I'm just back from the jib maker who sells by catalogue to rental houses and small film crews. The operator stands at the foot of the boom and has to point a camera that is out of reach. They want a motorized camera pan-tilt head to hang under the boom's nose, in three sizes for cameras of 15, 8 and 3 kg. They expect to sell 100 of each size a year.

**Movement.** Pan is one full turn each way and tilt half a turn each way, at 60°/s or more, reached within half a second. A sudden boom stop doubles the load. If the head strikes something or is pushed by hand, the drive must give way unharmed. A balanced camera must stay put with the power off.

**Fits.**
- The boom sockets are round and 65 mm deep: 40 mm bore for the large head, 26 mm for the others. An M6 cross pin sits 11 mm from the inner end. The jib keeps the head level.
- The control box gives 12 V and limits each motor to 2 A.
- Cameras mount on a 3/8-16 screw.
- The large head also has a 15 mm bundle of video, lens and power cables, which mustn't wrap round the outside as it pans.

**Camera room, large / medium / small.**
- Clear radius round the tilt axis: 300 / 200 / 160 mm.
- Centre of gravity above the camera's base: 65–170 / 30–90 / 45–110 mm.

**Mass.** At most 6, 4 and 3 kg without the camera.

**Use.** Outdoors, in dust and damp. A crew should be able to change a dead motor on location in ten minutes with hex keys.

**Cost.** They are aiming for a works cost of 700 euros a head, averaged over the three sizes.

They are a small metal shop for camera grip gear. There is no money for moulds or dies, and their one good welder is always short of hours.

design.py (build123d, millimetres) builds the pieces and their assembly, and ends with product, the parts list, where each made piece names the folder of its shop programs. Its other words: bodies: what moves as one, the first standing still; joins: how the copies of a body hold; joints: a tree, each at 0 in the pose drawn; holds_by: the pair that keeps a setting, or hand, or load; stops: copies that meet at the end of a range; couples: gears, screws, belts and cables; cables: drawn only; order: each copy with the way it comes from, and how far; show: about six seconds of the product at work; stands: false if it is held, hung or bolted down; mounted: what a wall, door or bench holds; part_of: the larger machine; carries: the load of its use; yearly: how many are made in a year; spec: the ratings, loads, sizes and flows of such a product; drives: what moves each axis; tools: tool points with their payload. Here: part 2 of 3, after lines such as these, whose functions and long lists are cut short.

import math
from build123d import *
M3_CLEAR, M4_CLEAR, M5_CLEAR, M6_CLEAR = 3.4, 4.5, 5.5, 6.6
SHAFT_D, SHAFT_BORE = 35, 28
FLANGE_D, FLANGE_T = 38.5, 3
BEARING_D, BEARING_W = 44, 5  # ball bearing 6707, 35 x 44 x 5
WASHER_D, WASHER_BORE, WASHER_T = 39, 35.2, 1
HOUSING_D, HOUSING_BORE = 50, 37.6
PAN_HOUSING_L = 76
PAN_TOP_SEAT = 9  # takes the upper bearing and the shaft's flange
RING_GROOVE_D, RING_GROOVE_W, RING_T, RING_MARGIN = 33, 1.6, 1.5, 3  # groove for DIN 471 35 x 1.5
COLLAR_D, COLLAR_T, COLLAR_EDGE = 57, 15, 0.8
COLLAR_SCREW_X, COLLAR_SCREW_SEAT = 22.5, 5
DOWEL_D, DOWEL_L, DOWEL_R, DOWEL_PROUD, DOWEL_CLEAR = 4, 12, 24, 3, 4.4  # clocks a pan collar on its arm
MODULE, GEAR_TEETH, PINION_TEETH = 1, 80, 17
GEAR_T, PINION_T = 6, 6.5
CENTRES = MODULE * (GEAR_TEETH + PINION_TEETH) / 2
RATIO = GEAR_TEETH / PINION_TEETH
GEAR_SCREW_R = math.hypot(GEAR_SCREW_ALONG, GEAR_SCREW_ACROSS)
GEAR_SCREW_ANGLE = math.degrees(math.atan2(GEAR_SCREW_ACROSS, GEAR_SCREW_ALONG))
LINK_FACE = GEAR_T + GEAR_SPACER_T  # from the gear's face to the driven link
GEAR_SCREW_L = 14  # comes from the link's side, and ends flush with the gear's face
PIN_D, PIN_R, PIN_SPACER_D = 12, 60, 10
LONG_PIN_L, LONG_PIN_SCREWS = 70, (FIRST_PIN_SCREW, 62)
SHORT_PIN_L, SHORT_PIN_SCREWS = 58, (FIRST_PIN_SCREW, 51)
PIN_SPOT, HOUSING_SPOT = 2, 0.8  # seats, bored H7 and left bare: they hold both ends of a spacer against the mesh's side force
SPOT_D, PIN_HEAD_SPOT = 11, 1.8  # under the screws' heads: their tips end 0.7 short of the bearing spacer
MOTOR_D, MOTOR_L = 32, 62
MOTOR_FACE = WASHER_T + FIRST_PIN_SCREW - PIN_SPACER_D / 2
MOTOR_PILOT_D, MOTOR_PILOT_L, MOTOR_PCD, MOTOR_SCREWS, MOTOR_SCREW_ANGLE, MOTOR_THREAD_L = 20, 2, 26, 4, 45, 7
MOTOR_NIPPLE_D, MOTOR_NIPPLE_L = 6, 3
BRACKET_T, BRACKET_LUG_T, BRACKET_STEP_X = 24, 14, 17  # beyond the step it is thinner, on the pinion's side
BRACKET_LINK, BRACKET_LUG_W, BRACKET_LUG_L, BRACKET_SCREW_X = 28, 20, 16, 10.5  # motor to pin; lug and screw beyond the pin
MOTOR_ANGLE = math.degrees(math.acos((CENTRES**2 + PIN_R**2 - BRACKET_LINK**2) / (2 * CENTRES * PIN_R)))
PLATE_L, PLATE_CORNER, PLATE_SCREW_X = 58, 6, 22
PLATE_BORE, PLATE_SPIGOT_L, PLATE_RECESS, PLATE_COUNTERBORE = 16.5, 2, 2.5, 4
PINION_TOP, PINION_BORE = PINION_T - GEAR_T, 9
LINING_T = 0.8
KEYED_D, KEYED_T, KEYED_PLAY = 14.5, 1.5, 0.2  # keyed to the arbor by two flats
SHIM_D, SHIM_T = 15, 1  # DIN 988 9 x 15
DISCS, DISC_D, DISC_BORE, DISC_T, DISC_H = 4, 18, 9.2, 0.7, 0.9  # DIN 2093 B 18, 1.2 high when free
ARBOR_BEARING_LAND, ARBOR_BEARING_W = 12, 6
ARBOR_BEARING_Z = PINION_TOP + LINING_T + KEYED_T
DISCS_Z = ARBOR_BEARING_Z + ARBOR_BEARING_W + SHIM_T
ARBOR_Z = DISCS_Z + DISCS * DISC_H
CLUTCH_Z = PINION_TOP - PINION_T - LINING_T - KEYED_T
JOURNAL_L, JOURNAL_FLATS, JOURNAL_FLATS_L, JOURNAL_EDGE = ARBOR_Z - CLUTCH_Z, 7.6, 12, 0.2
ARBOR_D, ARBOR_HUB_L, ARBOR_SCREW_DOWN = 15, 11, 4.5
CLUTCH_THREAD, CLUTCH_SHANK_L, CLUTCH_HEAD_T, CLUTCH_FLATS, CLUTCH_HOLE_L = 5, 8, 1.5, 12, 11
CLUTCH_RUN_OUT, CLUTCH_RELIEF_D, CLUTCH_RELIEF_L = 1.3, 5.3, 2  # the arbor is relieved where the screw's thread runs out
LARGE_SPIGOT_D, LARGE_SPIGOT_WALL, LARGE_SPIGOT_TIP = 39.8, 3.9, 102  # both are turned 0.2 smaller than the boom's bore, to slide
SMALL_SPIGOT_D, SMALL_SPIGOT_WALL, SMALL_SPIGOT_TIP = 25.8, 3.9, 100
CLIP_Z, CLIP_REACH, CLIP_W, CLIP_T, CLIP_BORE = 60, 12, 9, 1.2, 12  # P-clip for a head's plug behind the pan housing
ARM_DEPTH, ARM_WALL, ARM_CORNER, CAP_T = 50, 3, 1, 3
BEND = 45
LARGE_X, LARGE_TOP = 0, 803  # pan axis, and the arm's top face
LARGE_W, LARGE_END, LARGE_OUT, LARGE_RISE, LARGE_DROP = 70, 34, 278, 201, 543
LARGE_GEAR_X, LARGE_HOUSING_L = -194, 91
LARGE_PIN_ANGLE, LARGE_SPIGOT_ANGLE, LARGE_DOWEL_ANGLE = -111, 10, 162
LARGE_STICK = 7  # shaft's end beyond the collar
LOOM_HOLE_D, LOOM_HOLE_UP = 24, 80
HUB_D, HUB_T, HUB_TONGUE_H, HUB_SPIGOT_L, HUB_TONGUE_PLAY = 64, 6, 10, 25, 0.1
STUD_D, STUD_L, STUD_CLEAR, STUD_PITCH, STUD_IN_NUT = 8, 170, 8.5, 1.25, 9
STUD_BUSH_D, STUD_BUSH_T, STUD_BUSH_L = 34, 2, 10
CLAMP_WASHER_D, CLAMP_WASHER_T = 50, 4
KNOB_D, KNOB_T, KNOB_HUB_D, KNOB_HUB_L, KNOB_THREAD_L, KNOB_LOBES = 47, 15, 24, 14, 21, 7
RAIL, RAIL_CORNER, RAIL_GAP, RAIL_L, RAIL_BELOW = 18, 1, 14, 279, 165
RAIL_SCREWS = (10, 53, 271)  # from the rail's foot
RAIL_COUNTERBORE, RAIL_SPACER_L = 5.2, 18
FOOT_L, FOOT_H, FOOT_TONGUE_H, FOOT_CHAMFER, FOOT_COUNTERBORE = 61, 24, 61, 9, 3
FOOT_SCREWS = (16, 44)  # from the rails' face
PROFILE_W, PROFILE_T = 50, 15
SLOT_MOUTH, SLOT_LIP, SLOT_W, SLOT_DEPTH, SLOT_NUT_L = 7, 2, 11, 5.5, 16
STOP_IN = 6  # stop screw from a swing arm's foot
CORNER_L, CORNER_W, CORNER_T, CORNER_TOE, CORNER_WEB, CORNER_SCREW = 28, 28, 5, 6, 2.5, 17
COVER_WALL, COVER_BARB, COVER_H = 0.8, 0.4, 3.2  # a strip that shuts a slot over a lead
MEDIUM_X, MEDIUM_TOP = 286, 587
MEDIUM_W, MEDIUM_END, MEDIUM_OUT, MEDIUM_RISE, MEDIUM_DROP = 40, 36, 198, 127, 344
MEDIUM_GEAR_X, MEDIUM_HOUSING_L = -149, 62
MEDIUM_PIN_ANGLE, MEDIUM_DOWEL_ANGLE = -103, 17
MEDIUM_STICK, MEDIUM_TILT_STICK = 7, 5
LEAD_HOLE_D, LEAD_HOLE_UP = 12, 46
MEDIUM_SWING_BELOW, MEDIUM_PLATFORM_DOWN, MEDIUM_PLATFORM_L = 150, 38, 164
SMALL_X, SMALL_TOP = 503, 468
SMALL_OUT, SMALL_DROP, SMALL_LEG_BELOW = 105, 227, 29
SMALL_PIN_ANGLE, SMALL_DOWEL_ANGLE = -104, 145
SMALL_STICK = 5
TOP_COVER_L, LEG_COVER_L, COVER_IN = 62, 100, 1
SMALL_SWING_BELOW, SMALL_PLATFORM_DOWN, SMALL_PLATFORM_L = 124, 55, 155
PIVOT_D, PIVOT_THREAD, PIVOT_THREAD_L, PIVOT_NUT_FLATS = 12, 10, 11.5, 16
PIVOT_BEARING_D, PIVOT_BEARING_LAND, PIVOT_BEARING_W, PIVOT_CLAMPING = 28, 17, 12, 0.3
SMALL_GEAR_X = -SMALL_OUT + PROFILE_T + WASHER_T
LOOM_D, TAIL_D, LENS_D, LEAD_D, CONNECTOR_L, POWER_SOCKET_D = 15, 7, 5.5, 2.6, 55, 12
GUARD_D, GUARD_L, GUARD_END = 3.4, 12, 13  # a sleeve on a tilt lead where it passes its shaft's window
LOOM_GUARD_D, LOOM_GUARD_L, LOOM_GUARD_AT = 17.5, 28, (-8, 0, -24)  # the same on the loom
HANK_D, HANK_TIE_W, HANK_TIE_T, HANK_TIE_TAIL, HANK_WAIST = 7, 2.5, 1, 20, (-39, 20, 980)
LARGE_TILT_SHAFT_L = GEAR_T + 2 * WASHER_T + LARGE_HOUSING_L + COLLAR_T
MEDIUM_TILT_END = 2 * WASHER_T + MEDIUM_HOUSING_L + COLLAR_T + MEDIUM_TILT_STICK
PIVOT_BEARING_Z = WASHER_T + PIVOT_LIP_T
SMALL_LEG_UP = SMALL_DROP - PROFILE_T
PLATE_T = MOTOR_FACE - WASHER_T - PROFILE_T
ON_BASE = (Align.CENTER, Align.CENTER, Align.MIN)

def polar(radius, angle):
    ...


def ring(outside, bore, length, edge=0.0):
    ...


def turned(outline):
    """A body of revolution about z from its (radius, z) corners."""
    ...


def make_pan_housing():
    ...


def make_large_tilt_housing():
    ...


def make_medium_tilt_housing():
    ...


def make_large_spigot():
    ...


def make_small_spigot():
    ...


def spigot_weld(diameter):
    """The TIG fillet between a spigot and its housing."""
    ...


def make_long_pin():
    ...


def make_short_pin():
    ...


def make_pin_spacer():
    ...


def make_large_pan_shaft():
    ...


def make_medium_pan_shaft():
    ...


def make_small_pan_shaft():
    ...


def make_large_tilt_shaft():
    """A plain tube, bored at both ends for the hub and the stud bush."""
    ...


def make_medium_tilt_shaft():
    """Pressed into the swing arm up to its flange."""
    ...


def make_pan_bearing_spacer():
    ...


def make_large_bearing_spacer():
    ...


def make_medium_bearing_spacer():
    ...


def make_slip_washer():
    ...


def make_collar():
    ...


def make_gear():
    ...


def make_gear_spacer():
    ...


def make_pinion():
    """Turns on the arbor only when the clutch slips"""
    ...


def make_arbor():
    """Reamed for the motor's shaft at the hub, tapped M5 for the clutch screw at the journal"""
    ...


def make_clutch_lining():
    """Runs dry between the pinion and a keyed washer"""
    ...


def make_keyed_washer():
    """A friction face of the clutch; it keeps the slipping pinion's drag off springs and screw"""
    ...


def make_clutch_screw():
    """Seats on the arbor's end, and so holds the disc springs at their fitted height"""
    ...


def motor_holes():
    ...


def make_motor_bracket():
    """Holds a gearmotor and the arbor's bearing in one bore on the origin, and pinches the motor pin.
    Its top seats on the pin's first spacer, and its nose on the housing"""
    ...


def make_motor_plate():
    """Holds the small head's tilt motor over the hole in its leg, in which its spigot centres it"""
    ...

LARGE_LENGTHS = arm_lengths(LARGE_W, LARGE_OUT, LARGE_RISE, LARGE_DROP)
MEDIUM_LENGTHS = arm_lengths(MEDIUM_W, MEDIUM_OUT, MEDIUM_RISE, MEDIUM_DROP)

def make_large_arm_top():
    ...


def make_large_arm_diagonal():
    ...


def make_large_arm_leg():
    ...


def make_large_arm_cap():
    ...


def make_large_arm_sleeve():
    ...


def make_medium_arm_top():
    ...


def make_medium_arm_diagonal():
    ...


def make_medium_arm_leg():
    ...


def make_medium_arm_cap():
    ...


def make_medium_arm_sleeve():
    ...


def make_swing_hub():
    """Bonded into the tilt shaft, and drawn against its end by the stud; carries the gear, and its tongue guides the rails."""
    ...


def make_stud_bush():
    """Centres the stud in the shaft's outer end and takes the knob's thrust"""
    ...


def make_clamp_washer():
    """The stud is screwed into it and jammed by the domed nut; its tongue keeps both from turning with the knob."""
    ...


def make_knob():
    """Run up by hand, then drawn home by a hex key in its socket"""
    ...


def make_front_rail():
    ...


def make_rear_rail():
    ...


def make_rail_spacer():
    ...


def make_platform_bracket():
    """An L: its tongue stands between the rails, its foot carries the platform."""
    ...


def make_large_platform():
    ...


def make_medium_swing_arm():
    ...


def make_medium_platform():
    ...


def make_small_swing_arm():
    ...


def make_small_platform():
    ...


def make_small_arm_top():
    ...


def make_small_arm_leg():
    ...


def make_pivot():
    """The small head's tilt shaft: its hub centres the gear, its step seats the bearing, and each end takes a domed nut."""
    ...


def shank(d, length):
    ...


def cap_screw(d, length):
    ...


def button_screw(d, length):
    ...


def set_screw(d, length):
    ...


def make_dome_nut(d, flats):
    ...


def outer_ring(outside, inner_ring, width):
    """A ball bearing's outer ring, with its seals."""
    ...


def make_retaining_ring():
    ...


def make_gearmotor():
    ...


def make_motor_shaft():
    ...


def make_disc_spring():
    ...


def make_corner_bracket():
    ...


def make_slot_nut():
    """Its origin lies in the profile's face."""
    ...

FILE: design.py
def slot_cover(length):
    """Along x; its origin lies in the profile's face."""
    side, inside = SLOT_MOUTH / 2, SLOT_MOUTH / 2 - COVER_WALL
    with BuildPart() as part:
        with BuildSketch(Plane.YZ):
            Polygon((0, 0), (0, -COVER_WALL), (inside, -COVER_WALL), (inside, -COVER_H), (side - COVER_BARB, -COVER_H), (side + COVER_BARB, -SLOT_LIP), (side, -SLOT_LIP), (side, 0), align=None)
            mirror(about=Plane.YZ)
        extrude(amount=length)
    return part.part


def make_plug_clip():
    with BuildPart() as part:
        with BuildSketch(Plane.XZ):
            with Locations((CLIP_REACH, 0)):
                Rectangle(CLIP_REACH + 5, 2 * CLIP_T, align=(Align.MAX, Align.MIN))
            with Locations((CLIP_REACH, CLIP_BORE / 2 + CLIP_T)):
                Circle(CLIP_BORE / 2 + CLIP_T)
                Circle(CLIP_BORE / 2, mode=Mode.SUBTRACT)
        extrude(amount=CLIP_W / 2, both=True)
        Hole(M4_CLEAR / 2)
    return part.part


def grommet(hole, bore, lip):
    r, b = hole / 2, bore / 2
    return turned([(b, 2), (r + lip - 1, 2), (r + lip, 1), (r + lip, 0), (r, 0), (r, -ARM_WALL), (r + lip, -ARM_WALL), (r + lip - 1, -ARM_WALL - 2), (b, -ARM_WALL - 2)])


def make_loom_ring():
    with BuildPart() as part:
        Torus(LOOM_D / 2 + 2, 2.5)
    return part.part


def make_cable_tie():
    with BuildPart() as part:
        with BuildSketch():
            Circle(LOOM_D / 2 + 1)
            with Locations((LOOM_D / 2 + 2, 0)):
                Rectangle(4, 4)
            Circle(LOOM_D / 2 - 0.5, mode=Mode.SUBTRACT)
        extrude(amount=2, both=True)
    return part.part


def make_hank_tie():
    with BuildPart() as part:
        with BuildSketch():
            Circle(HANK_D / 2 + HANK_TIE_T)
            with Locations((HANK_D / 2, 0)):
                Rectangle(4, 4, align=(Align.MIN, Align.CENTER))
                Rectangle(HANK_TIE_TAIL, HANK_TIE_T, align=(Align.MIN, Align.CENTER))
            Circle(HANK_D / 2, mode=Mode.SUBTRACT)
        extrude(amount=HANK_TIE_W / 2, both=True)
    return part.part


# Each plug's cable enters at its origin, and the plug points along z.
def make_head_plug():
    body = turned([(0, 0), (10, 0), (10, 7), (11, 7), (13, 34), (15.5, 34), (16.5, 35), (16.5, 47), (15.5, 48), (12, 48), (12, 54), (10.5, 54), (10.5, 50), (0, 50)])
    with BuildPart() as part:
        add(body)
        with GridLocations(23, 0, 2, 1):
            Box(6, 9, 6, align=ON_BASE)  # the cable clamp's ears
        with Locations((12, 0, 50)):
            Box(2, 2.5, 8)  # key
    return part.part


def make_bnc_plug():
    return turned([(0, 0), (3.7, 0), (3.7, 22), (4.7, 22), (4.7, 34), (6, 34), (6, 40), (7.2, 40), (7.2, 45), (6.2, 45), (6.2, 50), (7, 50), (7, 54), (5, 54), (5, 47), (0, 47)])


def make_round_plug():
    return turned([(0, 0), (5, 0), (5, 4), (6, 5), (6, 24), (7.5, 24), (7.5, 33), (5, 33), (5, 37), (4, 37), (4, 31), (0, 31)])


def make_power_socket():
    body = turned([(0, 0), (3.4, 0), (4.5, 18), (POWER_SOCKET_D / 2, 24), (POWER_SOCKET_D / 2, 36), (4, 36), (4, 42), (0, 42)])
    with BuildPart() as part:
        add(body)
        with Locations((POWER_SOCKET_D / 2, 0, 30)):
            Box(3, 3.5, 6)  # the latch's button
    return part.part


def make_motor_connector():
    """A line socket with the motor's plug screwed to it."""
    return turned([(0, 0), (2.6, 0), (3.2, 10), (5, 14), (5, 33), (4, 33), (4, 34), (4.5, 34), (4.5, 44), (3, 47), (2.4, CONNECTOR_L), (0, CONNECTOR_L)])


# ---------------------------------------------------------------- where the pieces stand
# Joints are numbered 1 to 6: the large, medium and small pan, then the large, medium and small tilt.
UPRIGHT = Rot(0, -90, 0)  # x up, z outward
OVER = Rot(180, 0, 0)
CORNER_SEATS = [Pos(CORNER_SCREW, 0, CORNER_T), Pos(CORNER_T, 0, CORNER_SCREW) * Rot(0, 90, 0)]

LARGE, MEDIUM, SMALL = Pos(LARGE_X, 0, LARGE_TOP), Pos(MEDIUM_X, 0, MEDIUM_TOP), Pos(SMALL_X, 0, SMALL_TOP)
PANS = [head * Pos(0, 0, LINK_FACE) for head in (LARGE, MEDIUM, SMALL)]
PIN_ANGLES = [LARGE_PIN_ANGLE, MEDIUM_PIN_ANGLE, SMALL_PIN_ANGLE]
TILTS = [head * Location(Plane((x, 0, -drop), x_dir=(0, -1, 0), z_dir=(-1, 0, 0))) for head, x, drop in ((LARGE, LARGE_GEAR_X, LARGE_DROP), (MEDIUM, MEDIUM_GEAR_X, MEDIUM_DROP), (SMALL, SMALL_GEAR_X, SMALL_DROP))]
JOINTS = [pan * Rot(0, 0, angle) for pan, angle in zip(PANS, PIN_ANGLES)] + TILTS
HOUSINGS = [joint * Pos(0, 0, WASHER_T) for joint in JOINTS[:5]]
SPIGOTS = [pan * Pos(0, 0, WASHER_T + PAN_HOUSING_L / 2) * Rot(0, 0, angle) for pan, angle in zip(PANS, (LARGE_SPIGOT_ANGLE, MEDIUM_PIN_ANGLE - 90, SMALL_PIN_ANGLE - 90))]
FAR_BEARINGS = [PAN_HOUSING_L - PAN_TOP_SEAT] * 3 + [LARGE_HOUSING_L - BEARING_W, MEDIUM_HOUSING_L - BEARING_W]
BEARINGS = [place * Pos(0, 0, z) for place, far in zip(HOUSINGS, FAR_BEARINGS) for z in (0, far)]
TILT_ENDS = [HOUSINGS[3] * Pos(0, 0, LARGE_HOUSING_L), HOUSINGS[4] * Pos(0, 0, MEDIUM_HOUSING_L)]
PIN_HOLES = [place * Pos(0, 0, z) * Rot(0, 90, 0) for place, screws in zip(HOUSINGS, [LONG_PIN_SCREWS] * 3 + [SHORT_PIN_SCREWS] * 2) for z in screws]

ARM_UNDERSIDES = [head * Pos(0, 0, -link) for head, link in ((LARGE, LARGE_W), (MEDIUM, MEDIUM_W), (SMALL, PROFILE_T))]
DOWEL_ANGLES = [LARGE_DOWEL_ANGLE, MEDIUM_DOWEL_ANGLE, SMALL_DOWEL_ANGLE]
COLLARS = [place * Pos(0, 0, -COLLAR_T / 2) * Rot(0, 0, angle + 180) * side for place, angle, side in zip(ARM_UNDERSIDES, DOWEL_ANGLES, (Location(), OVER, OVER))]
COLLARS += [place * Pos(0, 0, WASHER_T + COLLAR_T / 2) * Rot(0, 0, angle) for place, angle in zip(TILT_ENDS, (0, 180))]
RINGS = [place * Pos(0, 0, RING_MARGIN - COLLAR_T - stick) * Rot(0, 0, 30) for place, stick in zip(ARM_UNDERSIDES, (LARGE_STICK, MEDIUM_STICK, SMALL_STICK))]
RINGS += [TILTS[1] * Pos(0, 0, MEDIUM_TILT_END - RING_MARGIN - RING_T) * Rot(0, 0, 180)]

GEAR_ANGLES = [GEAR_SCREW_ANGLE - angle for angle in PIN_ANGLES] + [90, 90 - GEAR_SCREW_ANGLE, GEAR_SCREW_ANGLE - 90]
GEARS = [joint * Rot(0, 0, angle) for joint, angle in zip(JOINTS, GEAR_ANGLES)]
GEAR_HOLES = [[gear * Pos(side * GEAR_SCREW_R, 0, 0) for side in (1, -1)] for gear in GEARS]

MOTOR_ANGLES = [MOTOR_ANGLE] * 5 + [90]
MOTOR_X, MOTOR_Y = polar(CENTRES, MOTOR_ANGLE)
UNITS = [joint * Pos(MOTOR_X, MOTOR_Y) * Rot(0, 0, math.degrees(math.atan2(-MOTOR_Y, PIN_R - MOTOR_X))) for joint in JOINTS[:5]] + [JOINTS[5] * Pos(0, CENTRES) * Rot(0, 0, 90)]
MOTORS = [unit * Pos(0, 0, MOTOR_FACE) for unit in UNITS]
MOUNTS = [motor * Pos(0, 0, -height) for motor, height in zip(MOTORS, [BRACKET_T] * 5 + [PLATE_T])]
ARBORS = [unit * Pos(0, 0, ARBOR_Z) for unit in UNITS]
ARBOR_BEARINGS = [unit * Pos(0, 0, ARBOR_BEARING_Z) for unit in UNITS]
DISC_PLACES = [unit * Pos(0, 0, DISCS_Z + k * DISC_H) * (Pos(0, 0, DISC_H) * OVER if k % 2 else Location()) for unit in UNITS for k in range(DISCS)]
LININGS = [unit * Pos(0, 0, z) for unit in UNITS for z in (PINION_TOP, CLUTCH_Z + KEYED_T)]
KEYED = [unit * Pos(0, 0, z) for unit in UNITS for z in (PINION_TOP + LINING_T, CLUTCH_Z)]
PINIONS = [joint * Rot(0, 0, motor) * Pos(CENTRES, 0, PINION_TOP) * Rot(0, 0, 180 + 180 / PINION_TEETH + (motor - gear) * RATIO) for joint, motor, gear in zip(JOINTS, MOTOR_ANGLES, GEAR_ANGLES)]


def arm_places(head, width, end, lengths):
    """Top, diagonal, leg and cap."""
    top = head * Pos(0, 0, -width / 2)
    diagonal = top * Pos(-lengths[0], 0, 0) * Rot(0, -BEND, 0) * Pos(-lengths[1], 0, 0)
    return top, diagonal, diagonal * Rot(0, -BEND, 0) * Pos(-lengths[2], 0, 0), top * Pos(end, 0, 0) * UPRIGHT


LARGE_ARM = arm_places(LARGE, LARGE_W, LARGE_END, LARGE_LENGTHS)
MEDIUM_ARM = arm_places(MEDIUM, MEDIUM_W, MEDIUM_END, MEDIUM_LENGTHS)
LARGE_GROMMET = LARGE_ARM[2] * Pos(LOOM_HOLE_UP, 0, LARGE_W / 2)
MEDIUM_GROMMET = MEDIUM_ARM[2] * Pos(LEAD_HOLE_UP, 0, MEDIUM_W / 2)

CRADLE = LARGE * Pos(LARGE_GEAR_X + GEAR_T + HUB_T + RAIL, 0, -LARGE_DROP - RAIL_BELOW)  # the rails' inner face, at their foot
RAILS = CRADLE * Location(Plane((-RAIL / 2, 0, 0), x_dir=(0, 0, 1), z_dir=(0, -1, 0)))
CLAMP = TILTS[0] * Pos(0, 0, -GEAR_T - HUB_T - RAIL - CLAMP_WASHER_T)
SHAFT_END = TILTS[0] * Pos(0, 0, LARGE_TILT_SHAFT_L - GEAR_T)

SWINGS = [tilt * Pos(0, 0, -LINK_FACE - PROFILE_T / 2) * Rot(0, 0, 90) for tilt in TILTS[1:]]
MEDIUM_DECK = MEDIUM * Pos(MEDIUM_GEAR_X + LINK_FACE + PROFILE_T, 0, -MEDIUM_DROP - MEDIUM_PLATFORM_DOWN - PROFILE_T / 2)
SMALL_DECK = SMALL * Pos(SMALL_GEAR_X + LINK_FACE + PROFILE_T, 0, -SMALL_DROP - SMALL_PLATFORM_DOWN - PROFILE_T / 2)
SMALL_ARM_TOP = SMALL * Pos(0, 0, -PROFILE_T / 2)
SMALL_ARM_LEG = SMALL * Pos(PROFILE_T / 2 - SMALL_OUT, 0, -SMALL_DROP) * UPRIGHT
CORNERS = [MEDIUM_DECK * Pos(0, 0, -PROFILE_T / 2) * OVER, SMALL_DECK * Pos(0, 0, PROFILE_T / 2), SMALL * Pos(PROFILE_T - SMALL_OUT, 0, -PROFILE_T) * OVER]
SLOT_SCREWS = [corner * seat for corner in CORNERS for seat in CORNER_SEATS]
PLATE_SCREWS = [MOUNTS[5] * Pos(side * PLATE_SCREW_X, 0, PLATE_T) for side in (1, -1)]
SLOT_NUTS = [place * Pos(0, 0, -CORNER_T) for place in SLOT_SCREWS] + [place * Pos(0, 0, -PLATE_T) for place in PLATE_SCREWS]
PIVOT_BEARING = TILTS[2] * Pos(0, 0, PIVOT_BEARING_Z)


def point(place, x=0, y=0, z=0):
    return [round(v, 3) for v in (place * Pos(x, y, z)).position]


def way(place, x=0, y=0, z=1):
    return [round(v, 6) for v in (place * Pos(x, y, z)).position - place.position]


def pointing(at, direction):
    """A place whose z runs along the direction, with x in the heads' plane."""
    return Location(Plane(at, x_dir=Vector(direction).cross(Vector(0, 1, 0)), z_dir=direction))


# ---------------------------------------------------------------- the cables' ways
LOOM_OUTSIDE = [(-32, 0, 610), (-1, 0, 615), (30, 0, 625), (62, 0, 643), (89, 0, 669), (111, 0, 700), (130, 0, 740), (150, 0, 777), (165, 0, 817), (172, 0, 853), (168, 0, 887), (155, 0, 917), (133, 0, 941), (107, 0, 956), (79, 0, 961), (51, 0, 958), (26, 0, 945), (8, 0, 922)]
LOOM_TAIL = [(-308, 3, 326), (-330, 12, 309), (-349, 24, 289), (-372, 35, 269), (-398, 40, 244), (-415, 40, 216), (-424, 40, 184), (-426, 40, 153)]
PAN_HANK = [(144, 9, 786), (137, 13, 813), (127, 15, 838), (123, 15, 863), (126, 15, 897), (121, 15, 930), (103, 15, 948), (79, 15, 941), (57, 15, 928), (37, 15, 925), (15, 15, 933), (-14, 16, 954), (-39, 17.5, 979), (-66, 16, 992), (-84, 16, 995), (-93, 18, 986), (-84, 20, 976), HANK_WAIST, (-12, 20, 971), (5, 20, 975), (9, 20, 989), (-6, 21, 999), (-24, 22, 993), (-39, 21, 982.5), (-52, 23, 976), (-64, 24, 980), (-70, 25, 996), (-66, 25, 1011), (-54, 25, 1012), (-47, 25, 999), (-39, 22.5, 980), (-18, 27, 961), (0, 29, 950), (15, 27, 955), (14, 23, 970), (-2, 14, 977), (-22, 14, 979), (-39, 20, 977.5), (-78, 11, 969), (-98, 11, 963), (-110, 11, 955)]
VIDEO_COILS = [
    [(-421, 37, 153), (-410, 32, 101), (-381, 28, 57), (-325, 28, 42), (-268, 28, 58), (-234, 30, 99), (-229, 30, 143), (-255, 30, 189), (-315, 30, 210), (-369, 30, 203), (-400, 32, 166), (-399, 38, 125), (-370, 46, 82), (-334, 54, 54), (-282, 58, 29), (-232, 58, 26), (-190, 58, 45), (-165, 58, 88), (-171, 58, 144), (-208, 58, 188), (-256, 58, 214), (-296, 59, 212), (-314, 60, 197)],
    [(-424, 35, 153), (-406, 38, 93), (-371, 36, 52), (-316, 36, 36), (-259, 36, 49), (-220, 36, 83), (-208, 36, 131), (-224, 36, 183), (-268, 36, 220), (-322, 36, 233), (-371, 38, 219), (-401, 40, 183), (-405, 46, 141), (-384, 54, 93), (-345, 62, 62), (-299, 65, 31), (-249, 65, 29), (-211, 65, 56), (-199, 65, 112), (-212, 65, 176), (-257, 65, 215), (-324, 62, 227)],
]
LENS_COIL = [(-429, 38, 153), (-426, 30, 106), (-399, 24, 65), (-351, 21, 31), (-301, 21, 20), (-250, 21, 38), (-216, 22, 75), (-209, 23, 119), (-229, 23, 168), (-271, 23, 207), (-326, 23, 223), (-377, 23, 204), (-406, 25, 161), (-403, 30, 112), (-366, 40, 70), (-317, 44, 47), (-267, 44, 47), (-223, 44, 80), (-217, 44, 131), (-250, 44, 169), (-304, 44, 183), (-359, 44, 170)]
POWER_LEAD = [(-425, 42, 153), (-418, 41, 110), (-401, 39, 62), (-374, 39, 28), (-346, 39, 10), (-328, 39, POWER_SOCKET_D / 2), (-316, 39, POWER_SOCKET_D / 2)]
TILT_COIL = [(-427, 43, 153), (-425, 48, 93), (-402, 50, 51), (-352, 50, 18), (-295, 50, TAIL_D / 2), (-245, 50, 18), (-209, 50, 56), (-195, 50, 96), (-196, 50, 152), (-209, 50, 198), (-242, 50, 230), (-283, 50, 238), (-328, 50, 225), (-368, 54, 207), (-392, 58, 175), (-387, 62, 134), (-372, 66, 101), (-359, 70, 67)]
TILT_TAIL = [TILT_COIL[-1], (-346, 72, 47), (-328, 72, 49), (-330, 72, 69), (-352, 72, 91), (-362, 72, 111)]


def heading(points, k):
    return list((Vector(points[min(k + 1, len(points) - 1)]) - Vector(points[max(k - 1, 0)])).normalized()) if k >= 0 else heading(points, len(points) + k)


def run(body, points):
    return [[body, list(p), heading(points, k)] for k, p in enumerate(points)]


def guided(body, place, *stations):
    """Stations of a cable, each a point and a direction in the frame of the place."""
    return [[body, point(place, *at), way(place, *Vector(along).normalized())] for at, along in stations]


def lying(place, at, along):
    """A plug that enters at a point of the place and points along a direction of it."""
    return Location(Plane(point(place, *at), z_dir=way(place, *Vector(along).normalized())))


def plug_on(points):
    return pointing(points[-1], heading(points, -1))


HEAD_PLUG = pointing(LOOM_OUTSIDE[0], (-1, 0, -0.2))
# One for each motor; those of the smaller heads lie behind their motors
CONNECTORS = [
    plug_on(PAN_HANK), *[lying(joint, (-29, 32, 86), (1, -0.1, 0.3)) for joint in JOINTS[1:3]],
    plug_on(TILT_TAIL), lying(MEDIUM, (-239, 34, -308), (-0.25, -1, -0.1)), lying(MOTORS[5], (0, 22, 7), (0, 0, 1))]
CONNECTOR_ENDS = [place * Pos(0, 0, CONNECTOR_L) * OVER for place in CONNECTORS]
TIES = [pointing(points[k], heading(points, k)) * Pos(0, 0, shift) * Rot(0, 0, turn) for points, k, shift, turn in ((LOOM_OUTSIDE, 7, 4, 180), (LOOM_OUTSIDE, 5, 0, 180), (LOOM_OUTSIDE, 0, 3, 0), (LOOM_TAIL, 4, 0, 0), (LOOM_TAIL, 7, -1, 0))]
MOTOR_TAIL = MOTOR_L + MOTOR_NIPPLE_L
CLIPS = [place * Location(Plane((-HOUSING_D / 2, 0, CLIP_Z), x_dir=(0, 0, -1), z_dir=(-1, 0, 0))) for place in HOUSINGS[1:3]]
LEAD_PLUGS = [place * Pos(CLIP_REACH, -14.5, CLIP_BORE / 2 + CLIP_T) * Rot(-90, 0, 0) for place in CLIPS]  # they face the boom
SLOT_MIDDLE = (SLOT_LIP + SLOT_DEPTH) / 2
GUARDS = [place * Pos(-GUARD_END, 0, 0) * UPRIGHT for place in (MEDIUM_ARM[0], SMALL * Pos(0, 0, -SLOT_MIDDLE))]
LOOM_GUARD = lying(LARGE, LOOM_GUARD_AT, (-1, 0, -1))

if __name__ == "__main__":
    pan_housing, small_spigot, long_pin, short_pin, pin_spacer = make_pan_housing(), make_small_spigot(), make_long_pin(), make_short_pin(), make_pin_spacer()
    bearing_outer, bearing_inner = outer_ring(BEARING_D, FLANGE_D, BEARING_W), ring(FLANGE_D, SHAFT_D, BEARING_W)
    arbor_bearing_outer, arbor_bearing_inner = outer_ring(MOTOR_PILOT_D, ARBOR_BEARING_LAND, ARBOR_BEARING_W), ring(ARBOR_BEARING_LAND, PINION_BORE, ARBOR_BEARING_W)
    pan_bearing_spacer, slip_washer, small_weld = make_pan_bearing_spacer(), make_slip_washer(), spigot_weld(SMALL_SPIGOT_D)
    collar, retaining_ring, gear, gear_spacer = make_collar(), make_retaining_ring(), make_gear(), make_gear_spacer()
    motor_bracket, gearmotor, motor_shaft, arbor = make_motor_bracket(), make_gearmotor(), make_motor_shaft(), make_arbor()
    pinion, keyed_washer, disc_spring, clutch_screw = make_pinion(), make_keyed_washer(), make_disc_spring(), make_clutch_screw()
    clutch_lining, clutch_shim = make_clutch_lining(), ring(SHIM_D, PINION_BORE, SHIM_T)
    corner_bracket, slot_nut, pivot_nut = make_corner_bracket(), make_slot_nut(), make_dome_nut(PIVOT_THREAD, PIVOT_NUT_FLATS)
    pin_screw, collar_screw, rail_screw, platform_screw = cap_screw(5, 45), cap_screw(5, 16), cap_screw(5, 40), cap_screw(5, 30)
    slot_screw, corner_screw, plate_screw, pinch_screw = cap_screw(6, 10), cap_screw(6, 14), cap_screw(6, 16), cap_screw(5, 20)
    stop_screw, clip_screw, plug_clip = button_screw(5, 12), button_screw(4, 8), make_plug_clip()
    gear_screw, motor_screw, short_motor_screw, arbor_screw = cap_screw(5, GEAR_SCREW_L), button_screw(3, 30), button_screw(3, 12), set_screw(4, 5)
    dowel = turned([(0, 0), (1.6, 0), (DOWEL_D / 2, 0.4), (DOWEL_D / 2, DOWEL_L - 0.4), (1.6, DOWEL_L), (0, DOWEL_L)])
    stud = turned([*shank(STUD_D, STUD_L), (STUD_D / 2, 0), (0, 0)])
    bnc_plug, round_plug, motor_connector, cable_tie = make_bnc_plug(), make_round_plug(), make_motor_connector(), make_cable_tie()
    lead_guard = ring(GUARD_D, LEAD_D, GUARD_L)

    assembly = Compound(children=[
        *[place * pan_housing for place in HOUSINGS[:3]],  # Pan housing
        SPIGOTS[0] * make_large_spigot(),  # Large spigot-1
        *[place * small_spigot for place in SPIGOTS[1:]],  # Small spigot
        SPIGOTS[0] * spigot_weld(LARGE_SPIGOT_D),  # Large spigot weld-1
        *[place * small_weld for place in SPIGOTS[1:]],  # Small spigot weld
        LARGE_ARM[0] * make_large_arm_top(),  # Large arm top-1
        LARGE_ARM[1] * make_large_arm_diagonal(),  # Large arm diagonal-1
        LARGE_ARM[2] * make_large_arm_leg(),  # Large arm leg-1
        LARGE_ARM[3] * make_large_arm_cap(),  # Large arm cap-1
        LARGE_ARM[0] * make_large_arm_sleeve(),  # Large arm sleeve-1
        HOUSINGS[3] * make_large_tilt_housing(),  # Large tilt housing-1
        MEDIUM_ARM[0] * make_medium_arm_top(),  # Medium arm top-1
        MEDIUM_ARM[1] * make_medium_arm_diagonal(),  # Medium arm diagonal-1
        MEDIUM_ARM[2] * make_medium_arm_leg(),  # Medium arm leg-1
        MEDIUM_ARM[3] * make_medium_arm_cap(),  # Medium arm cap-1
        MEDIUM_ARM[0] * make_medium_arm_sleeve(),  # Medium arm sleeve-1
        HOUSINGS[4] * make_medium_tilt_housing(),  # Medium tilt housing-1
        SMALL_ARM_TOP * make_small_arm_top(),  # Small arm top-1
        SMALL_ARM_LEG * make_small_arm_leg(),  # Small arm leg-1
        PANS[0] * make_large_pan_shaft(),  # Large pan shaft-1
        PANS[1] * make_medium_pan_shaft(),  # Medium pan shaft-1
        PANS[2] * make_small_pan_shaft(),  # Small pan shaft-1
        TILTS[0] * Pos(0, 0, -GEAR_T) * make_large_tilt_shaft(),  # Large tilt shaft-1
        TILTS[1] * make_medium_tilt_shaft(),  # Medium tilt shaft-1
        TILTS[2] * make_pivot(),  # Pivot-1
        *[place * bearing_outer for place in BEARINGS],  # Bearing outer
        *[place * bearing_inner for place in BEARINGS],  # Bearing inner
        *[place * Pos(0, 0, BEARING_W) * pan_bearing_spacer for place in HOUSINGS[:3]],  # Pan bearing spacer
        HOUSINGS[3] * Pos(0, 0, BEARING_W) * make_large_bearing_spacer(),  # Large bearing spacer-1
        HOUSINGS[4] * Pos(0, 0, BEARING_W) * make_medium_bearing_spacer(),  # Medium bearing spacer-1
        *[place * slip_washer for place in JOINTS[:5] + TILT_ENDS],  # Slip washer
        PIVOT_BEARING * outer_ring(PIVOT_BEARING_D, PIVOT_BEARING_LAND, PIVOT_BEARING_W),  # Pivot bearing outer-1
        PIVOT_BEARING * ring(PIVOT_BEARING_LAND, PIVOT_D, PIVOT_BEARING_W),  # Pivot bearing inner-1
        *[place * pivot_nut for place in (TILTS[2] * Pos(0, 0, -LINK_FACE - PROFILE_T) * OVER, PIVOT_BEARING * Pos(0, 0, PIVOT_BEARING_W))],  # Pivot nut
        *[place * collar for place in COLLARS],  # Collar
        *[place * Pos(COLLAR_SCREW_X, -COLLAR_SCREW_SEAT) * Rot(90, 0, 0) * collar_screw for place in COLLARS],  # Collar screw
        *[place * Pos(*polar(DOWEL_R, angle), DOWEL_PROUD - DOWEL_L) * dowel for place, angle in zip(ARM_UNDERSIDES, DOWEL_ANGLES)],  # Collar dowel
        *[place * retaining_ring for place in RINGS],  # Retaining ring
        *[place * gear for place in GEARS],  # Gear
        *[place * Pos(0, 0, -LINK_FACE) * gear_spacer for k in (0, 1, 2, 4, 5) for place in GEAR_HOLES[k]],  # Gear spacer
        *[place * Pos(0, 0, -GEAR_SCREW_L) * OVER * gear_screw for places in GEAR_HOLES for place in places],  # Gear screw
        *[place * Pos(PIN_R, 0) * long_pin for place in HOUSINGS[:3]],  # Long pin
        *[place * Pos(PIN_R, 0) * short_pin for place in HOUSINGS[3:]],  # Short pin
        *[place * Pos(0, 0, HOUSING_D / 2 - HOUSING_SPOT) * pin_spacer for place in PIN_HOLES],  # Pin spacer
        *[place * Pos(0, 0, PIN_R + PIN_D / 2 - PIN_HEAD_SPOT) * pin_screw for place in PIN_HOLES],  # Pin screw
        *[place * motor_bracket for place in MOUNTS[:5]],  # Motor bracket
        *[place * Pos(BRACKET_LINK + BRACKET_SCREW_X, BRACKET_LUG_W / 2, BRACKET_T - BRACKET_LUG_T / 2) * Rot(-90, 0, 0) * pinch_screw for place in MOUNTS[:5]],  # Pinch screw
        MOUNTS[5] * make_motor_plate(),  # Motor plate-1
        *[place * gearmotor for place in MOTORS],  # Gearmotor
        *[place * motor_shaft for place in MOTORS],  # Motor shaft
        *[place * OVER * hole * motor_screw for place in MOUNTS[:5] for hole in motor_holes()],  # Motor screw
        *[MOUNTS[5] * Pos(0, 0, PLATE_COUNTERBORE) * OVER * hole * short_motor_screw for hole in motor_holes()],  # Short motor screw
        *[place * arbor for place in ARBORS],  # Arbor
        *[place * Pos(-ARBOR_D / 2, 0, ARBOR_HUB_L - ARBOR_SCREW_DOWN) * UPRIGHT * arbor_screw for place in ARBORS],  # Arbor screw
        *[place * disc_spring for place in DISC_PLACES],  # Disc spring
        *[place * Pos(0, 0, ARBOR_BEARING_W) * clutch_shim for place in ARBOR_BEARINGS],  # Clutch shim
        *[place * arbor_bearing_outer for place in ARBOR_BEARINGS],  # Arbor bearing outer
        *[place * arbor_bearing_inner for place in ARBOR_BEARINGS],  # Arbor bearing inner
        *[place * keyed_washer for place in KEYED],  # Keyed washer
        *[place * clutch_lining for place in LININGS],  # Clutch lining
        *[place * pinion for place in PINIONS],  # Pinion
        *[unit * Pos(0, 0, CLUTCH_Z) * clutch_screw for unit in UNITS],  # Clutch screw
        GEARS[3] * Pos(0, 0, -GEAR_T) * make_swing_hub(),  # Swing hub-1
        SHAFT_END * make_stud_bush(),  # Stud bush-1
        CLAMP * Pos(0, 0, -STUD_IN_NUT) * OVER * stud,  # Stud-1
        CLAMP * Rot(0, 0, 90) * make_clamp_washer(),  # Clamp washer-1
        CLAMP * OVER * make_dome_nut(STUD_D, 13),  # Stud nut-1
        SHAFT_END * Pos(0, 0, STUD_BUSH_T) * make_knob(),  # Knob-1
        RAILS * Pos(0, 0, (RAIL_GAP + RAIL) / 2) * make_front_rail(),  # Front rail-1
        RAILS * Pos(0, 0, -(RAIL_GAP + RAIL) / 2) * make_rear_rail(),  # Rear rail-1
        RAILS * Pos(RAIL_L - RAIL_SPACER_L / 2, 0) * make_rail_spacer(),  # Rail spacer-1

        *[RAILS * Pos(x, 0, RAIL_GAP / 2 + RAIL - RAIL_COUNTERBORE) * rail_screw for x in RAIL_SCREWS],  # Rail screw
        CRADLE * Rot(90, 0, 0) * make_platform_bracket(),  # Platform bracket-1
        CRADLE * Pos(0, 0, FOOT_H) * make_large_platform(),  # Large platform-1
        *[CRADLE * Pos(x, 0, FOOT_COUNTERBORE) * OVER * platform_screw for x in FOOT_SCREWS],  # Platform screw
        SWINGS[0] * make_medium_swing_arm(),  # Medium swing arm-1
        SWINGS[1] * make_small_swing_arm(),  # Small swing arm-1
        MEDIUM_DECK * make_medium_platform(),  # Medium platform-1
        SMALL_DECK * make_small_platform(),  # Small platform-1
        *[place * Pos(STOP_IN - below, 0, PROFILE_T / 2) * stop_screw for place, below in zip(SWINGS, (MEDIUM_SWING_BELOW, SMALL_SWING_BELOW))],  # Stop screw
        *[place * corner_bracket for place in CORNERS],  # Corner bracket
        *[place * slot_screw for place in SLOT_SCREWS[:4]],  # Slot screw
        *[place * corner_screw for place in SLOT_SCREWS[4:]],  # Corner screw
        *[place * plate_screw for place in PLATE_SCREWS],  # Plate screw
        *[place * slot_nut for place in SLOT_NUTS],  # Slot nut
        *[place * plug_clip for place in CLIPS],  # Plug clip
        *[place * Pos(0, 0, 2 * CLIP_T) * clip_screw for place in CLIPS],  # Clip screw
        *[place * lead_guard for place in GUARDS],  # Lead guard
        LOOM_GUARD * ring(LOOM_GUARD_D, LOOM_D, LOOM_GUARD_L),  # Loom guard-1
        SMALL * Pos(COVER_IN - SMALL_OUT, 0, 0) * slot_cover(TOP_COVER_L),  # Top slot cover-1
        SMALL_ARM_LEG * Pos(SMALL_LEG_UP - COVER_IN - LEG_COVER_L, 0, PROFILE_T / 2) * slot_cover(LEG_COVER_L),  # Leg slot cover-1
        LARGE_GROMMET * grommet(LOOM_HOLE_D, 20, 3),  # Loom grommet-1
        MEDIUM_GROMMET * grommet(LEAD_HOLE_D, 9, 1.5),  # Lead grommet-1
        pointing(LOOM_TAIL[0], heading(LOOM_TAIL, 0)) * Pos(0, 0, 2) * make_loom_ring(),  # Loom ring-1
        *[place * cable_tie for place in TIES],  # Cable tie
        Pos(HANK_WAIST) * Rot(0, 90, 0) * make_hank_tie(),  # Hank tie-1
        HEAD_PLUG * make_head_plug(),  # Head plug-1
        *[plug_on(points) * bnc_plug for points in VIDEO_COILS],  # Video plug
        *[place * round_plug for place in (plug_on(LENS_COIL), *LEAD_PLUGS)],  # Round plug
        plug_on(POWER_LEAD) * make_power_socket(),  # Power socket-1
        *[place * motor_connector for place in CONNECTORS],  # Motor connector
    ])


# ---------------------------------------------------------------- the product
AXES = ["large pan", "medium pan", "small pan", "large tilt", "medium tilt", "small tilt"]
CARRIERS = ["housings"] * 3 + ["large arm", "medium arm", "small arm"]
DRIVEN = ["large arm", "medium arm", "small arm", "large hub", "medium cradle", "small cradle"]
PAYLOADS = (15, 8, 3)
ALUMINIUM, EXTRUDED, SHAFT_STEEL, TURNING_STEEL = "aluminium 6061-T6", "aluminium 6063-T6", "structural steel S355", "free-cutting steel 11SMnPb30"
POWDER, ANODISED, BLACK_STEEL, BRIGHT, YELLOW_ZINC = "#2b2d30 paint", "#2e2e33 anodised", "blackened steel", "stainless steel", "#c9c6a8 zinc steel"
CLEAR_ANODISED = "#f2f2f4 anodised"
GEARMOTOR = "planetary gear motor 12 V 1.2 A, 1.2 N m at 60 rpm, 32 mm, 100 N radial"
BLACK_CABLE, TURQUOISE_CABLE = "black rubber", "#2fc9b4 plastic"
UP, DOWN, LEFT, RIGHT, FRONT, BACK = [0, 0, 1], [0, 0, -1], [-1, 0, 0], [1, 0, 0], [0, -1, 0], [0, 1, 0]


def copies(name, *numbers):
    return [f"{name}-{n}" for n in numbers]


def one(*names):
    return [f"{name}-1" for name in names]


def pair(name, n):
    return copies(name, 2 * n - 1, 2 * n)


def made(material, finish, *names, **more):
    return {name: {"folder": name.lower().replace(" ", "_"), "material": material, "finish": finish, **more} for name in names}


def bought(name, material, finish, grams, **more):
    return {"bought": name, "material": material, "finish": finish, "grams": grams, **more}


def bearing(name, size, *grams):
    return {f"{name} {part}": bought(size, "bearing steel 100Cr6", "steel", g) for part, g in zip(("outer", "inner"), grams)}


def thread(d, pitch, start, end, male=False):
    return {"male": male, "d": d, "pitch": pitch, "from": list(start), "to": list(end)}


def put(names, direction=None, travel=None):
    step = {"put": [names] if isinstance(names, str) else names}
    return {**step, "from": direction, "travel": travel} if direction else step


def group(name, *steps):
    return {"group": name, "steps": list(steps)}


PINS_NAMED = copies("Long pin", 1, 2, 3) + copies("Short pin", 1, 2)
HOUSINGS_NAMED = copies("Pan housing", 1, 2, 3) + one("Large tilt housing", "Medium tilt housing")
SPIGOTS_NAMED = one("Large spigot") + copies("Small spigot", 1, 2)
WELDS_NAMED = one("Large spigot weld") + copies("Small spigot weld", 1, 2)
SHAFTS_NAMED = one("Large pan shaft", "Medium pan shaft", "Small pan shaft", "Large tilt shaft", "Medium tilt shaft")
SPACERS_NAMED = copies("Pan bearing spacer", 1, 2, 3) + one("Large bearing spacer", "Medium bearing spacer")
CORNER_SCREWS = {1: pair("Slot screw", 1), 2: pair("Slot screw", 2), 3: pair("Corner screw", 1)}
GEAR_SPACERS = {4: [], **{n: pair("Gear spacer", k) for k, n in enumerate((1, 2, 3, 5, 6), 1)}}


def batch(name, n, count):
    return copies(name, *range(count * (n - 1) + 1, count * n + 1))


def motor_screws(n):
    return batch("Motor screw", n, MOTOR_SCREWS) if n < 6 else batch("Short motor screw", 1, MOTOR_SCREWS)


def weldment(size):
    return one(*[f"{size} {part}" for part in ("arm top", "arm diagonal", "arm leg", "arm cap", "arm sleeve", "tilt housing")])


def welds(size):
    top, diagonal, leg, cap, sleeve, tilt_housing = weldment(size)
    return [[a, b, "weld"] for a, b in ((top, diagonal), (diagonal, leg), (top, cap), (top, sleeve), (leg, tilt_housing))]


def standing(n):
    """What joint n has on the link that carries it."""
    motor = [f"Gearmotor-{n}", f"Motor connector-{n}", f"Arbor bearing outer-{n}", *motor_screws(n)]
    if n == 6:
        return motor + one("Motor plate", "Pivot bearing outer") + pair("Plate screw", 1) + pair("Slot nut", 4)
    return motor + [PINS_NAMED[n - 1], f"Motor bracket-{n}", f"Pinch screw-{n}", *pair("Pin spacer", n), *pair("Pin screw", n), *pair("Bearing outer", n)]


def turning(n):
    """What joint n has on the link that it drives."""
    gearing = [f"Gear-{n}", *pair("Gear screw", n), *GEAR_SPACERS[n]]
    if n == 6:
        return gearing + one("Pivot", "Pivot bearing inner") + pair("Pivot nut", 1)
    ends = [f"Collar dowel-{n}", f"Retaining ring-{n}"] if n < 4 else ["Slip washer-6"] if n == 4 else ["Slip washer-7", "Retaining ring-4"]
    return gearing + ends + [SHAFTS_NAMED[n - 1], SPACERS_NAMED[n - 1], *pair("Bearing inner", n), f"Slip washer-{n}", f"Collar-{n}", f"Collar screw-{n}"]


def rotor(n):
    singles = [f"{name}-{n}" for name in ("Motor shaft", "Arbor", "Arbor screw", "Clutch shim", "Arbor bearing inner", "Pinion", "Clutch screw")]
    return singles + batch("Disc spring", n, DISCS) + pair("Keyed washer", n) + pair("Clutch lining", n)


def corner(n):
    return [f"Corner bracket-{n}", *CORNER_SCREWS[n], *pair("Slot nut", n)]


def along(n, sign=1):
    return way(JOINTS[n - 1], z=sign)


def bearing_steps(n):
    near, far = ([f"Bearing outer-{k}", f"Bearing inner-{k}"] for k in (2 * n - 1, 2 * n))
    return [put(near, along(n, -1), 15), put(SPACERS_NAMED[n - 1], along(n), 100), put(far, along(n), 20)]


def pin_steps(n):
    out = way(JOINTS[n - 1], 1, 0, 0)
    return [put(pair("Pin spacer", n), out, 20), put(PINS_NAMED[n - 1], out, 20), put(pair("Pin screw", n), out, 55)]


def gear_steps(n):
    """A tilt gear goes on over its shaft, which centres it, and is screwed from the link's far side."""
    spacers = [put(GEAR_SPACERS[n], along(n), 20)] if GEAR_SPACERS[n] else []
    return [*spacers, put(f"Gear-{n}", along(n), 130), put(pair("Gear screw", n), along(n, -1), 30)]


def collar_steps(n):
    out = along(n, -1 if n < 4 else 1)
    dowel_step = [put(f"Collar dowel-{n}", UP, 20)] if n < 4 else []
    return [group(f"collar {n}", put(f"Collar-{n}"), *dowel_step), put(f"@collar {n}", out, 30), put(f"Collar screw-{n}", way(COLLARS[n - 1], 0, -1, 0), 30)]


def unit_steps(n):
    """The motor unit is built and its clutch tried on the bench. It is slid up its pin to the spacer, swung until its nose meets the housing, and pinched."""
    front = along(n, -1)
    mounting = [put(f"Motor bracket-{n}" if n < 6 else "Motor plate-1", front, 45), put(motor_screws(n), front, 45)]
    clutch = [
        *batch("Disc spring", n, DISCS)[::-1], f"Clutch shim-{n}", [f"Arbor bearing outer-{n}", f"Arbor bearing inner-{n}"],
        f"Keyed washer-{2 * n - 1}", f"Clutch lining-{2 * n - 1}", f"Pinion-{n}", f"Clutch lining-{2 * n}", f"Keyed washer-{2 * n}", f"Clutch screw-{n}"]
    stacking = [put(names, front, 25) for names in clutch]
    bench = group(
        f"motor unit {n}", put([f"Gearmotor-{n}", f"Motor shaft-{n}"]), put(f"Arbor-{n}", front, 20), put(f"Arbor screw-{n}", way(UNITS[n - 1], -1, 0, 0), 20),
        *(stacking + mounting if n < 6 else mounting + stacking))
    if n == 6:
        return [bench, put("@motor unit 6", LEFT, 40), put(pair("Plate screw", 1), LEFT, 90)]
    swing = {"at": point(JOINTS[n - 1], PIN_R), "axis": along(n), "angle": -70}
    return [bench, {"put": [f"@motor unit {n}"], "turn": swing, "path": [way(JOINTS[n - 1], z=-MOTOR_FACE), way(JOINTS[n - 1], 80, 0, 0)]}, put(f"Pinch screw-{n}", way(UNITS[n - 1], 0, 1, 0), 30)]


def pan_housing_steps(n):
    out = way(SPIGOTS[n - 1], 1, 0, 0)
    welding = [put(HOUSINGS_NAMED[n - 1]), put(SPIGOTS_NAMED[n - 1], out, 30), put(WELDS_NAMED[n - 1], out, 100)]  # the fillet is laid from the spigot's side
    return [group(f"pan housing {n}", *welding, *bearing_steps(n), *pin_steps(n)), put(f"@pan housing {n}", UP, 50)]


def welded_arm_steps(size, n):
    top, diagonal, leg, cap, sleeve, tilt_housing = weldment(size)
    return [put(top), put(sleeve, UP, 80), put(cap, RIGHT, 20), put(diagonal, LEFT, 30), put(leg, DOWN, 30), put(tilt_housing, DOWN, 40), *bearing_steps(n + 3), *pin_steps(n + 3)]


def hanging_steps(n, arm):
    """The shaft centres gear and arm before the gear's screws are tightened from below."""
    gearing = [put(f"Slip washer-{n}", DOWN, 120), put(f"Gear-{n}", DOWN, 120), put(GEAR_SPACERS[n], DOWN, 20)]
    return [put(SHAFTS_NAMED[n - 1], UP, 200), *gearing, put(arm, DOWN, 130), put(pair("Gear screw", n), DOWN, 90), *collar_steps(n), put(f"Retaining ring-{n}", DOWN, 15)]


def corner_steps(n, first, second):
    """A corner bracket screwed to slot nuts that already lie in both members."""
    return [put(f"Corner bracket-{n}", way(CORNERS[n - 1], 0.7071, 0, 0.7071), 30), put(CORNER_SCREWS[n][0], first, 15), put(CORNER_SCREWS[n][1], second, 15)]


def plug_steps(k):
    plug, out = f"Round plug-{k + 1}", way(CLIPS[k - 1])
    return [group(f"plug {k}", put(plug), put(f"Plug clip-{k}", way(LEAD_PLUGS[k - 1], z=-1), 25)), put(f"@plug {k}", out, 30), put(f"Clip screw-{k}", out, 20)]


ORDER = [
    *pan_housing_steps(2),
    group("medium arm", *welded_arm_steps("Medium", 2), put("Lead grommet-1", LEFT, 20)),
    group("medium cradle", put("Medium swing arm-1"), put("Medium tilt shaft-1", RIGHT, 130), *gear_steps(5), put("Slip washer-5", LEFT, 100),
          put("Slot nut-2", DOWN, 100), put("Stop screw-1", LEFT, 25), put("Medium platform-1", RIGHT, 20), put("Slot nut-1", RIGHT, 160), *corner_steps(1, DOWN, RIGHT)),
    group("medium head", put("@medium arm"), put("@medium cradle", RIGHT, 110), put("Slip washer-7", LEFT, 30), *collar_steps(5), put("Retaining ring-4", LEFT, 15)),
    *hanging_steps(2, "@medium head"),
    *unit_steps(2), *unit_steps(5),

    *pan_housing_steps(3),
    group("small leg", put("Small arm leg-1"), put("Slot nut-8", DOWN, 70), put("Slot nut-7", UP, 160), put("Slot nut-6", UP, 40), put(one("Pivot bearing outer", "Pivot bearing inner"), LEFT, 25)),
    group("small cradle", put("Small swing arm-1"), put("Pivot-1", LEFT, 40), put("Pivot nut-1", RIGHT, 20), *gear_steps(6),
          put("Slot nut-4", DOWN, 110), put("Stop screw-2", LEFT, 25), put("Small platform-1", RIGHT, 20), put("Slot nut-3", RIGHT, 150), *corner_steps(2, UP, RIGHT)),
    group("small head", put("Small arm top-1"), put("Slot nut-5", LEFT, 50), put("@small leg", DOWN, 20), *corner_steps(3, DOWN, RIGHT),
          put("@small cradle", RIGHT, 40), put("Pivot nut-2", LEFT, 25)),
    *hanging_steps(3, "@small head"),
    *unit_steps(3), *unit_steps(6),

    *pan_housing_steps(1),
    group("large arm", *welded_arm_steps("Large", 1), put("Loom grommet-1", LEFT, 20)),
    *hanging_steps(1, "@large arm"),
    group("large hub", put("Swing hub-1"), put("Large tilt shaft-1", LEFT, 40), put("Stud bush-1", LEFT, 20), *gear_steps(4), put("Slip washer-4", LEFT, 130)),
    put("@large hub", RIGHT, 130), put("Slip washer-6", LEFT, 30), *collar_steps(4),
    group("large cradle", put("Rear rail-1"), put(one("Platform bracket", "Rail spacer"), FRONT, 20), put("Front rail-1", FRONT, 20), put(copies("Rail screw", 1, 2, 3), FRONT, 55),
          put("Large platform-1", RIGHT, 80), put(pair("Platform screw", 1), DOWN, 40)),
    put("@large cradle", RIGHT, 30),
    group("stud", put("Clamp washer-1"), put("Stud-1", LEFT, 25), put("Stud nut-1", RIGHT, 20)),
    put("@stud", RIGHT, 180), put("Knob-1", LEFT, 30),
    *unit_steps(1), *unit_steps(4),

    # the cables are drawn through, then dressed; the smaller heads' leads go in with their sockets on
    {"put": pair("Lead guard", 1) + one("Loom guard"), "in_place": "threaded"},  # slipped on the leads, and drawn in with them
    put("Top slot cover-1", UP, 10), put("Leg slot cover-1", LEFT, 10),
    put("Loom ring-1", LEFT, 20), {"put": copies("Cable tie", 1, 2, 3, 4, 5) + one("Hank tie"), "in_place": "tied"},
    put(one("Head plug", "Round plug", "Power socket") + pair("Video plug", 1) + batch("Motor connector", 1, 6), BACK, 60),
    *plug_steps(1), *plug_steps(2),
]


def motor_lead(n, place, *stations):
    """A motor's own short lead, by way of the stations to its plug."""
    body = CARRIERS[n - 1]
    return guided(body, MOTORS[n - 1], ((0, 0, MOTOR_TAIL), UP)) + guided(body, place, *stations) + plugged(body, CONNECTOR_ENDS[n - 1])


def from_socket(n):
    return plugged(CARRIERS[n - 1], CONNECTORS[n - 1] * OVER)


def plugged(body, place):
    return guided(body, place, ((0, 0, 0), (0, 0, 1)))


def out_of_pan_shaft(n):
    """From the shaft's top over the back of the housing to the plug."""
    return guided("housings", JOINTS[n - 1], ((0, 0, 65), UP), ((-9, 12, 84), (-3, 4, 0)), ((-22, 30, 74), (-1, 1, -2.5)), ((-31, 29, 55), (-0.4, -1, -1.5))) + plugged("housings", LEAD_PLUGS[n - 2])


def small_pan_lead(n):
    return from_socket(n) + guided("housings", JOINTS[n - 1], ((-41, 33, 72), (-0.1, 0, -1)), ((-36, 27, 54), (0.3, -1, -1.2))) + plugged("housings", LEAD_PLUGS[n - 2])


LOOM_UP = guided("housings", LARGE, ((0, 0, 85), UP)) + run("housings", LOOM_OUTSIDE[::-1])[:-1] + plugged("housings", HEAD_PLUG)
LOOM_DOWN = (
    guided("housings", LARGE, ((0, 0, 85), DOWN))
    + guided("large arm", LARGE, ((5, 0, 8), DOWN)) + guided("large arm", LOOM_GUARD, ((0, 0, 0), UP), ((0, 0, LOOM_GUARD_L), UP))
    + guided("large arm", LARGE, ((-50, 0, -57), (-5, 0, -2)), ((-120, 0, -96), (-5, 0, -4)), ((-215, 0, -188), (-1, 0, -1)), ((-236, 0, -240), DOWN), ((-236, 0, -410), DOWN), ((-252, 0, -449), (-1, 0, -1)))
    + guided("large arm", LARGE_GROMMET, ((0, 0, -ARM_WALL / 2), (-1, 0, 3.7))) + run("large arm", LOOM_TAIL))
LARGE_PAN_LEAD = [(0, -44, 920), (-18, -35, 932), (-50, -20, 945), (-85, -4, 949), (-118, 2, 929), (-143, 6, 903), (-160, 9, 894), (-171, 11, 899), (-173, 11, 909), (-166, 11, 917)]
LARGE_TILT_LEAD = [(-305, -36, 288), (-325, -10, 297), (-345, 22, 280), (-368, 42, 260), (-390, 52, 234), (-401, 63, 205), (-396, 72, 180)]
MOTOR_LEADS = [
    *[motor_lead(n, Location(), *[(at, heading(points, k)) for k, at in enumerate(points)]) for n, points in ((1, LARGE_PAN_LEAD), (4, LARGE_TILT_LEAD))],
    *[motor_lead(n, JOINTS[n - 1], ((33, 25, 103), (-1, 0.2, 0.1))) for n in (2, 3)],
    motor_lead(5, MEDIUM, ((-252, -33, -317), (-0.1, 1, 0.4))), motor_lead(6, MOTORS[5], ((0, 11, MOTOR_TAIL + 12), (0, 1, 0)))]
MEDIUM_TILT_LEAD = (
    from_socket(5) + guided("medium arm", MEDIUM, ((-226, 46, -303), (3, 0, 1)), ((-215, 34, -300), (0, -1, 0)), ((-214, 12, -298), (0.1, -1, 0)))
    + guided("medium arm", MEDIUM_GROMMET, ((0, 0, 4), DOWN), ((0, 0, -6), DOWN), ((14, 0, -MEDIUM_W / 2), RIGHT))
    + guided("medium arm", MEDIUM_ARM[2], ((MEDIUM_LENGTHS[2] - 20, 0, 0), RIGHT)) + guided("medium arm", MEDIUM_ARM[1], ((20, 0, 0), RIGHT), ((MEDIUM_LENGTHS[1] - 20, 0, 0), RIGHT))
    + guided("medium arm", MEDIUM_ARM[0], ((-40, 0, 0), RIGHT), ((-GUARD_END, 0, 0), RIGHT), ((0, 0, GUARD_END), UP)) + out_of_pan_shaft(2))
SMALL_TILT_LEAD = (
    from_socket(6) + guided("small arm", MOTORS[5], ((12, 22, -5), RIGHT), ((30, 20, -6), (2, -1, 0)), ((46, 3, -8), (2, -1, -0.5)), ((62, 0, -PLATE_T - SLOT_MIDDLE), RIGHT))
    + guided("small arm", SMALL, ((SLOT_MIDDLE - SMALL_OUT, 0, -14), UP), ((14 - SMALL_OUT, 0, -SLOT_MIDDLE), RIGHT), ((-GUARD_END, 0, -SLOT_MIDDLE), RIGHT), ((0, 0, GUARD_END - SLOT_MIDDLE), UP)) + out_of_pan_shaft(3))

product = {
    "name": "Pan-tilt heads for a camera jib: large, medium and small",
    "yearly": 100,  # of each size
    "pieces": {
        **made(ALUMINIUM, POWDER, "Pan housing", *[name[:-2] for size in ("Large", "Medium") for name in weldment(size)]),
        **made(EXTRUDED, ANODISED, "Small arm top", "Small arm leg", "Medium swing arm", "Small swing arm", "Medium platform", "Small platform"),
        **made(ALUMINIUM, ANODISED, "Collar", "Pin spacer", "Motor bracket", "Motor plate", "Swing hub", "Stud bush", "Clamp washer", "Front rail", "Rear rail", "Rail spacer", "Platform bracket", "Large platform"),
        **made(ALUMINIUM, ANODISED, "Knob", threads=[thread(STUD_D, STUD_PITCH, (0, 0, 0), (0, 0, KNOB_THREAD_L))]),
        **made(ALUMINIUM, "aluminium", "Large spigot", "Small spigot", "Gear spacer", "Pan bearing spacer", "Large bearing spacer", "Medium bearing spacer"),
        **made(SHAFT_STEEL, YELLOW_ZINC, *[name[:-2] for name in SHAFTS_NAMED]),
        **made("stainless steel 303", BRIGHT, "Long pin", "Short pin", "Pivot", "Pinion"),
        **made("stainless steel 304", BRIGHT, "Keyed washer"),
        **made("aluminium 7075-T6", CLEAR_ANODISED, "Gear"),
        **made("PTFE", "white plastic", "Slip washer"),
        **made("phenolic laminate", "brown plastic", "Clutch lining"),
        **made(TURNING_STEEL, BLACK_STEEL, "Arbor", threads=[thread(CLUTCH_THREAD, 0.8, (0, 0, CLUTCH_RELIEF_L - JOURNAL_L), (0, 0, CLUTCH_HOLE_L - CLUTCH_RUN_OUT - JOURNAL_L))]),
        **made(TURNING_STEEL, BLACK_STEEL, "Clutch screw", threads=[thread(CLUTCH_THREAD, 0.8, (0, 0, CLUTCH_RUN_OUT), (0, 0, CLUTCH_SHANK_L), male=True)]),
        **{name: bought("TIG filler rod ER5356, 2.4 mm", "aluminium 5052-H32", POWDER, grams) for name, grams in (("Large spigot weld", 1.5), ("Small spigot weld", 1))},
        **bearing("Bearing", "ball bearing 6707-2RS 35x44x5", 9, 6),
        **bearing("Arbor bearing", "ball bearing 699-2RS 9x20x6", 5, 2.5),
        **bearing("Pivot bearing", "double-row angular contact ball bearing 3001-2RS 12x28x12", 19, 10),
        "Gearmotor": bought(GEARMOTOR, "steel", "black paint", 210, threads=[thread(3, 0.5, point(hole), point(hole, z=MOTOR_THREAD_L)) for hole in motor_holes()]),
        "Motor shaft": bought(GEARMOTOR, "steel", "steel", 5),
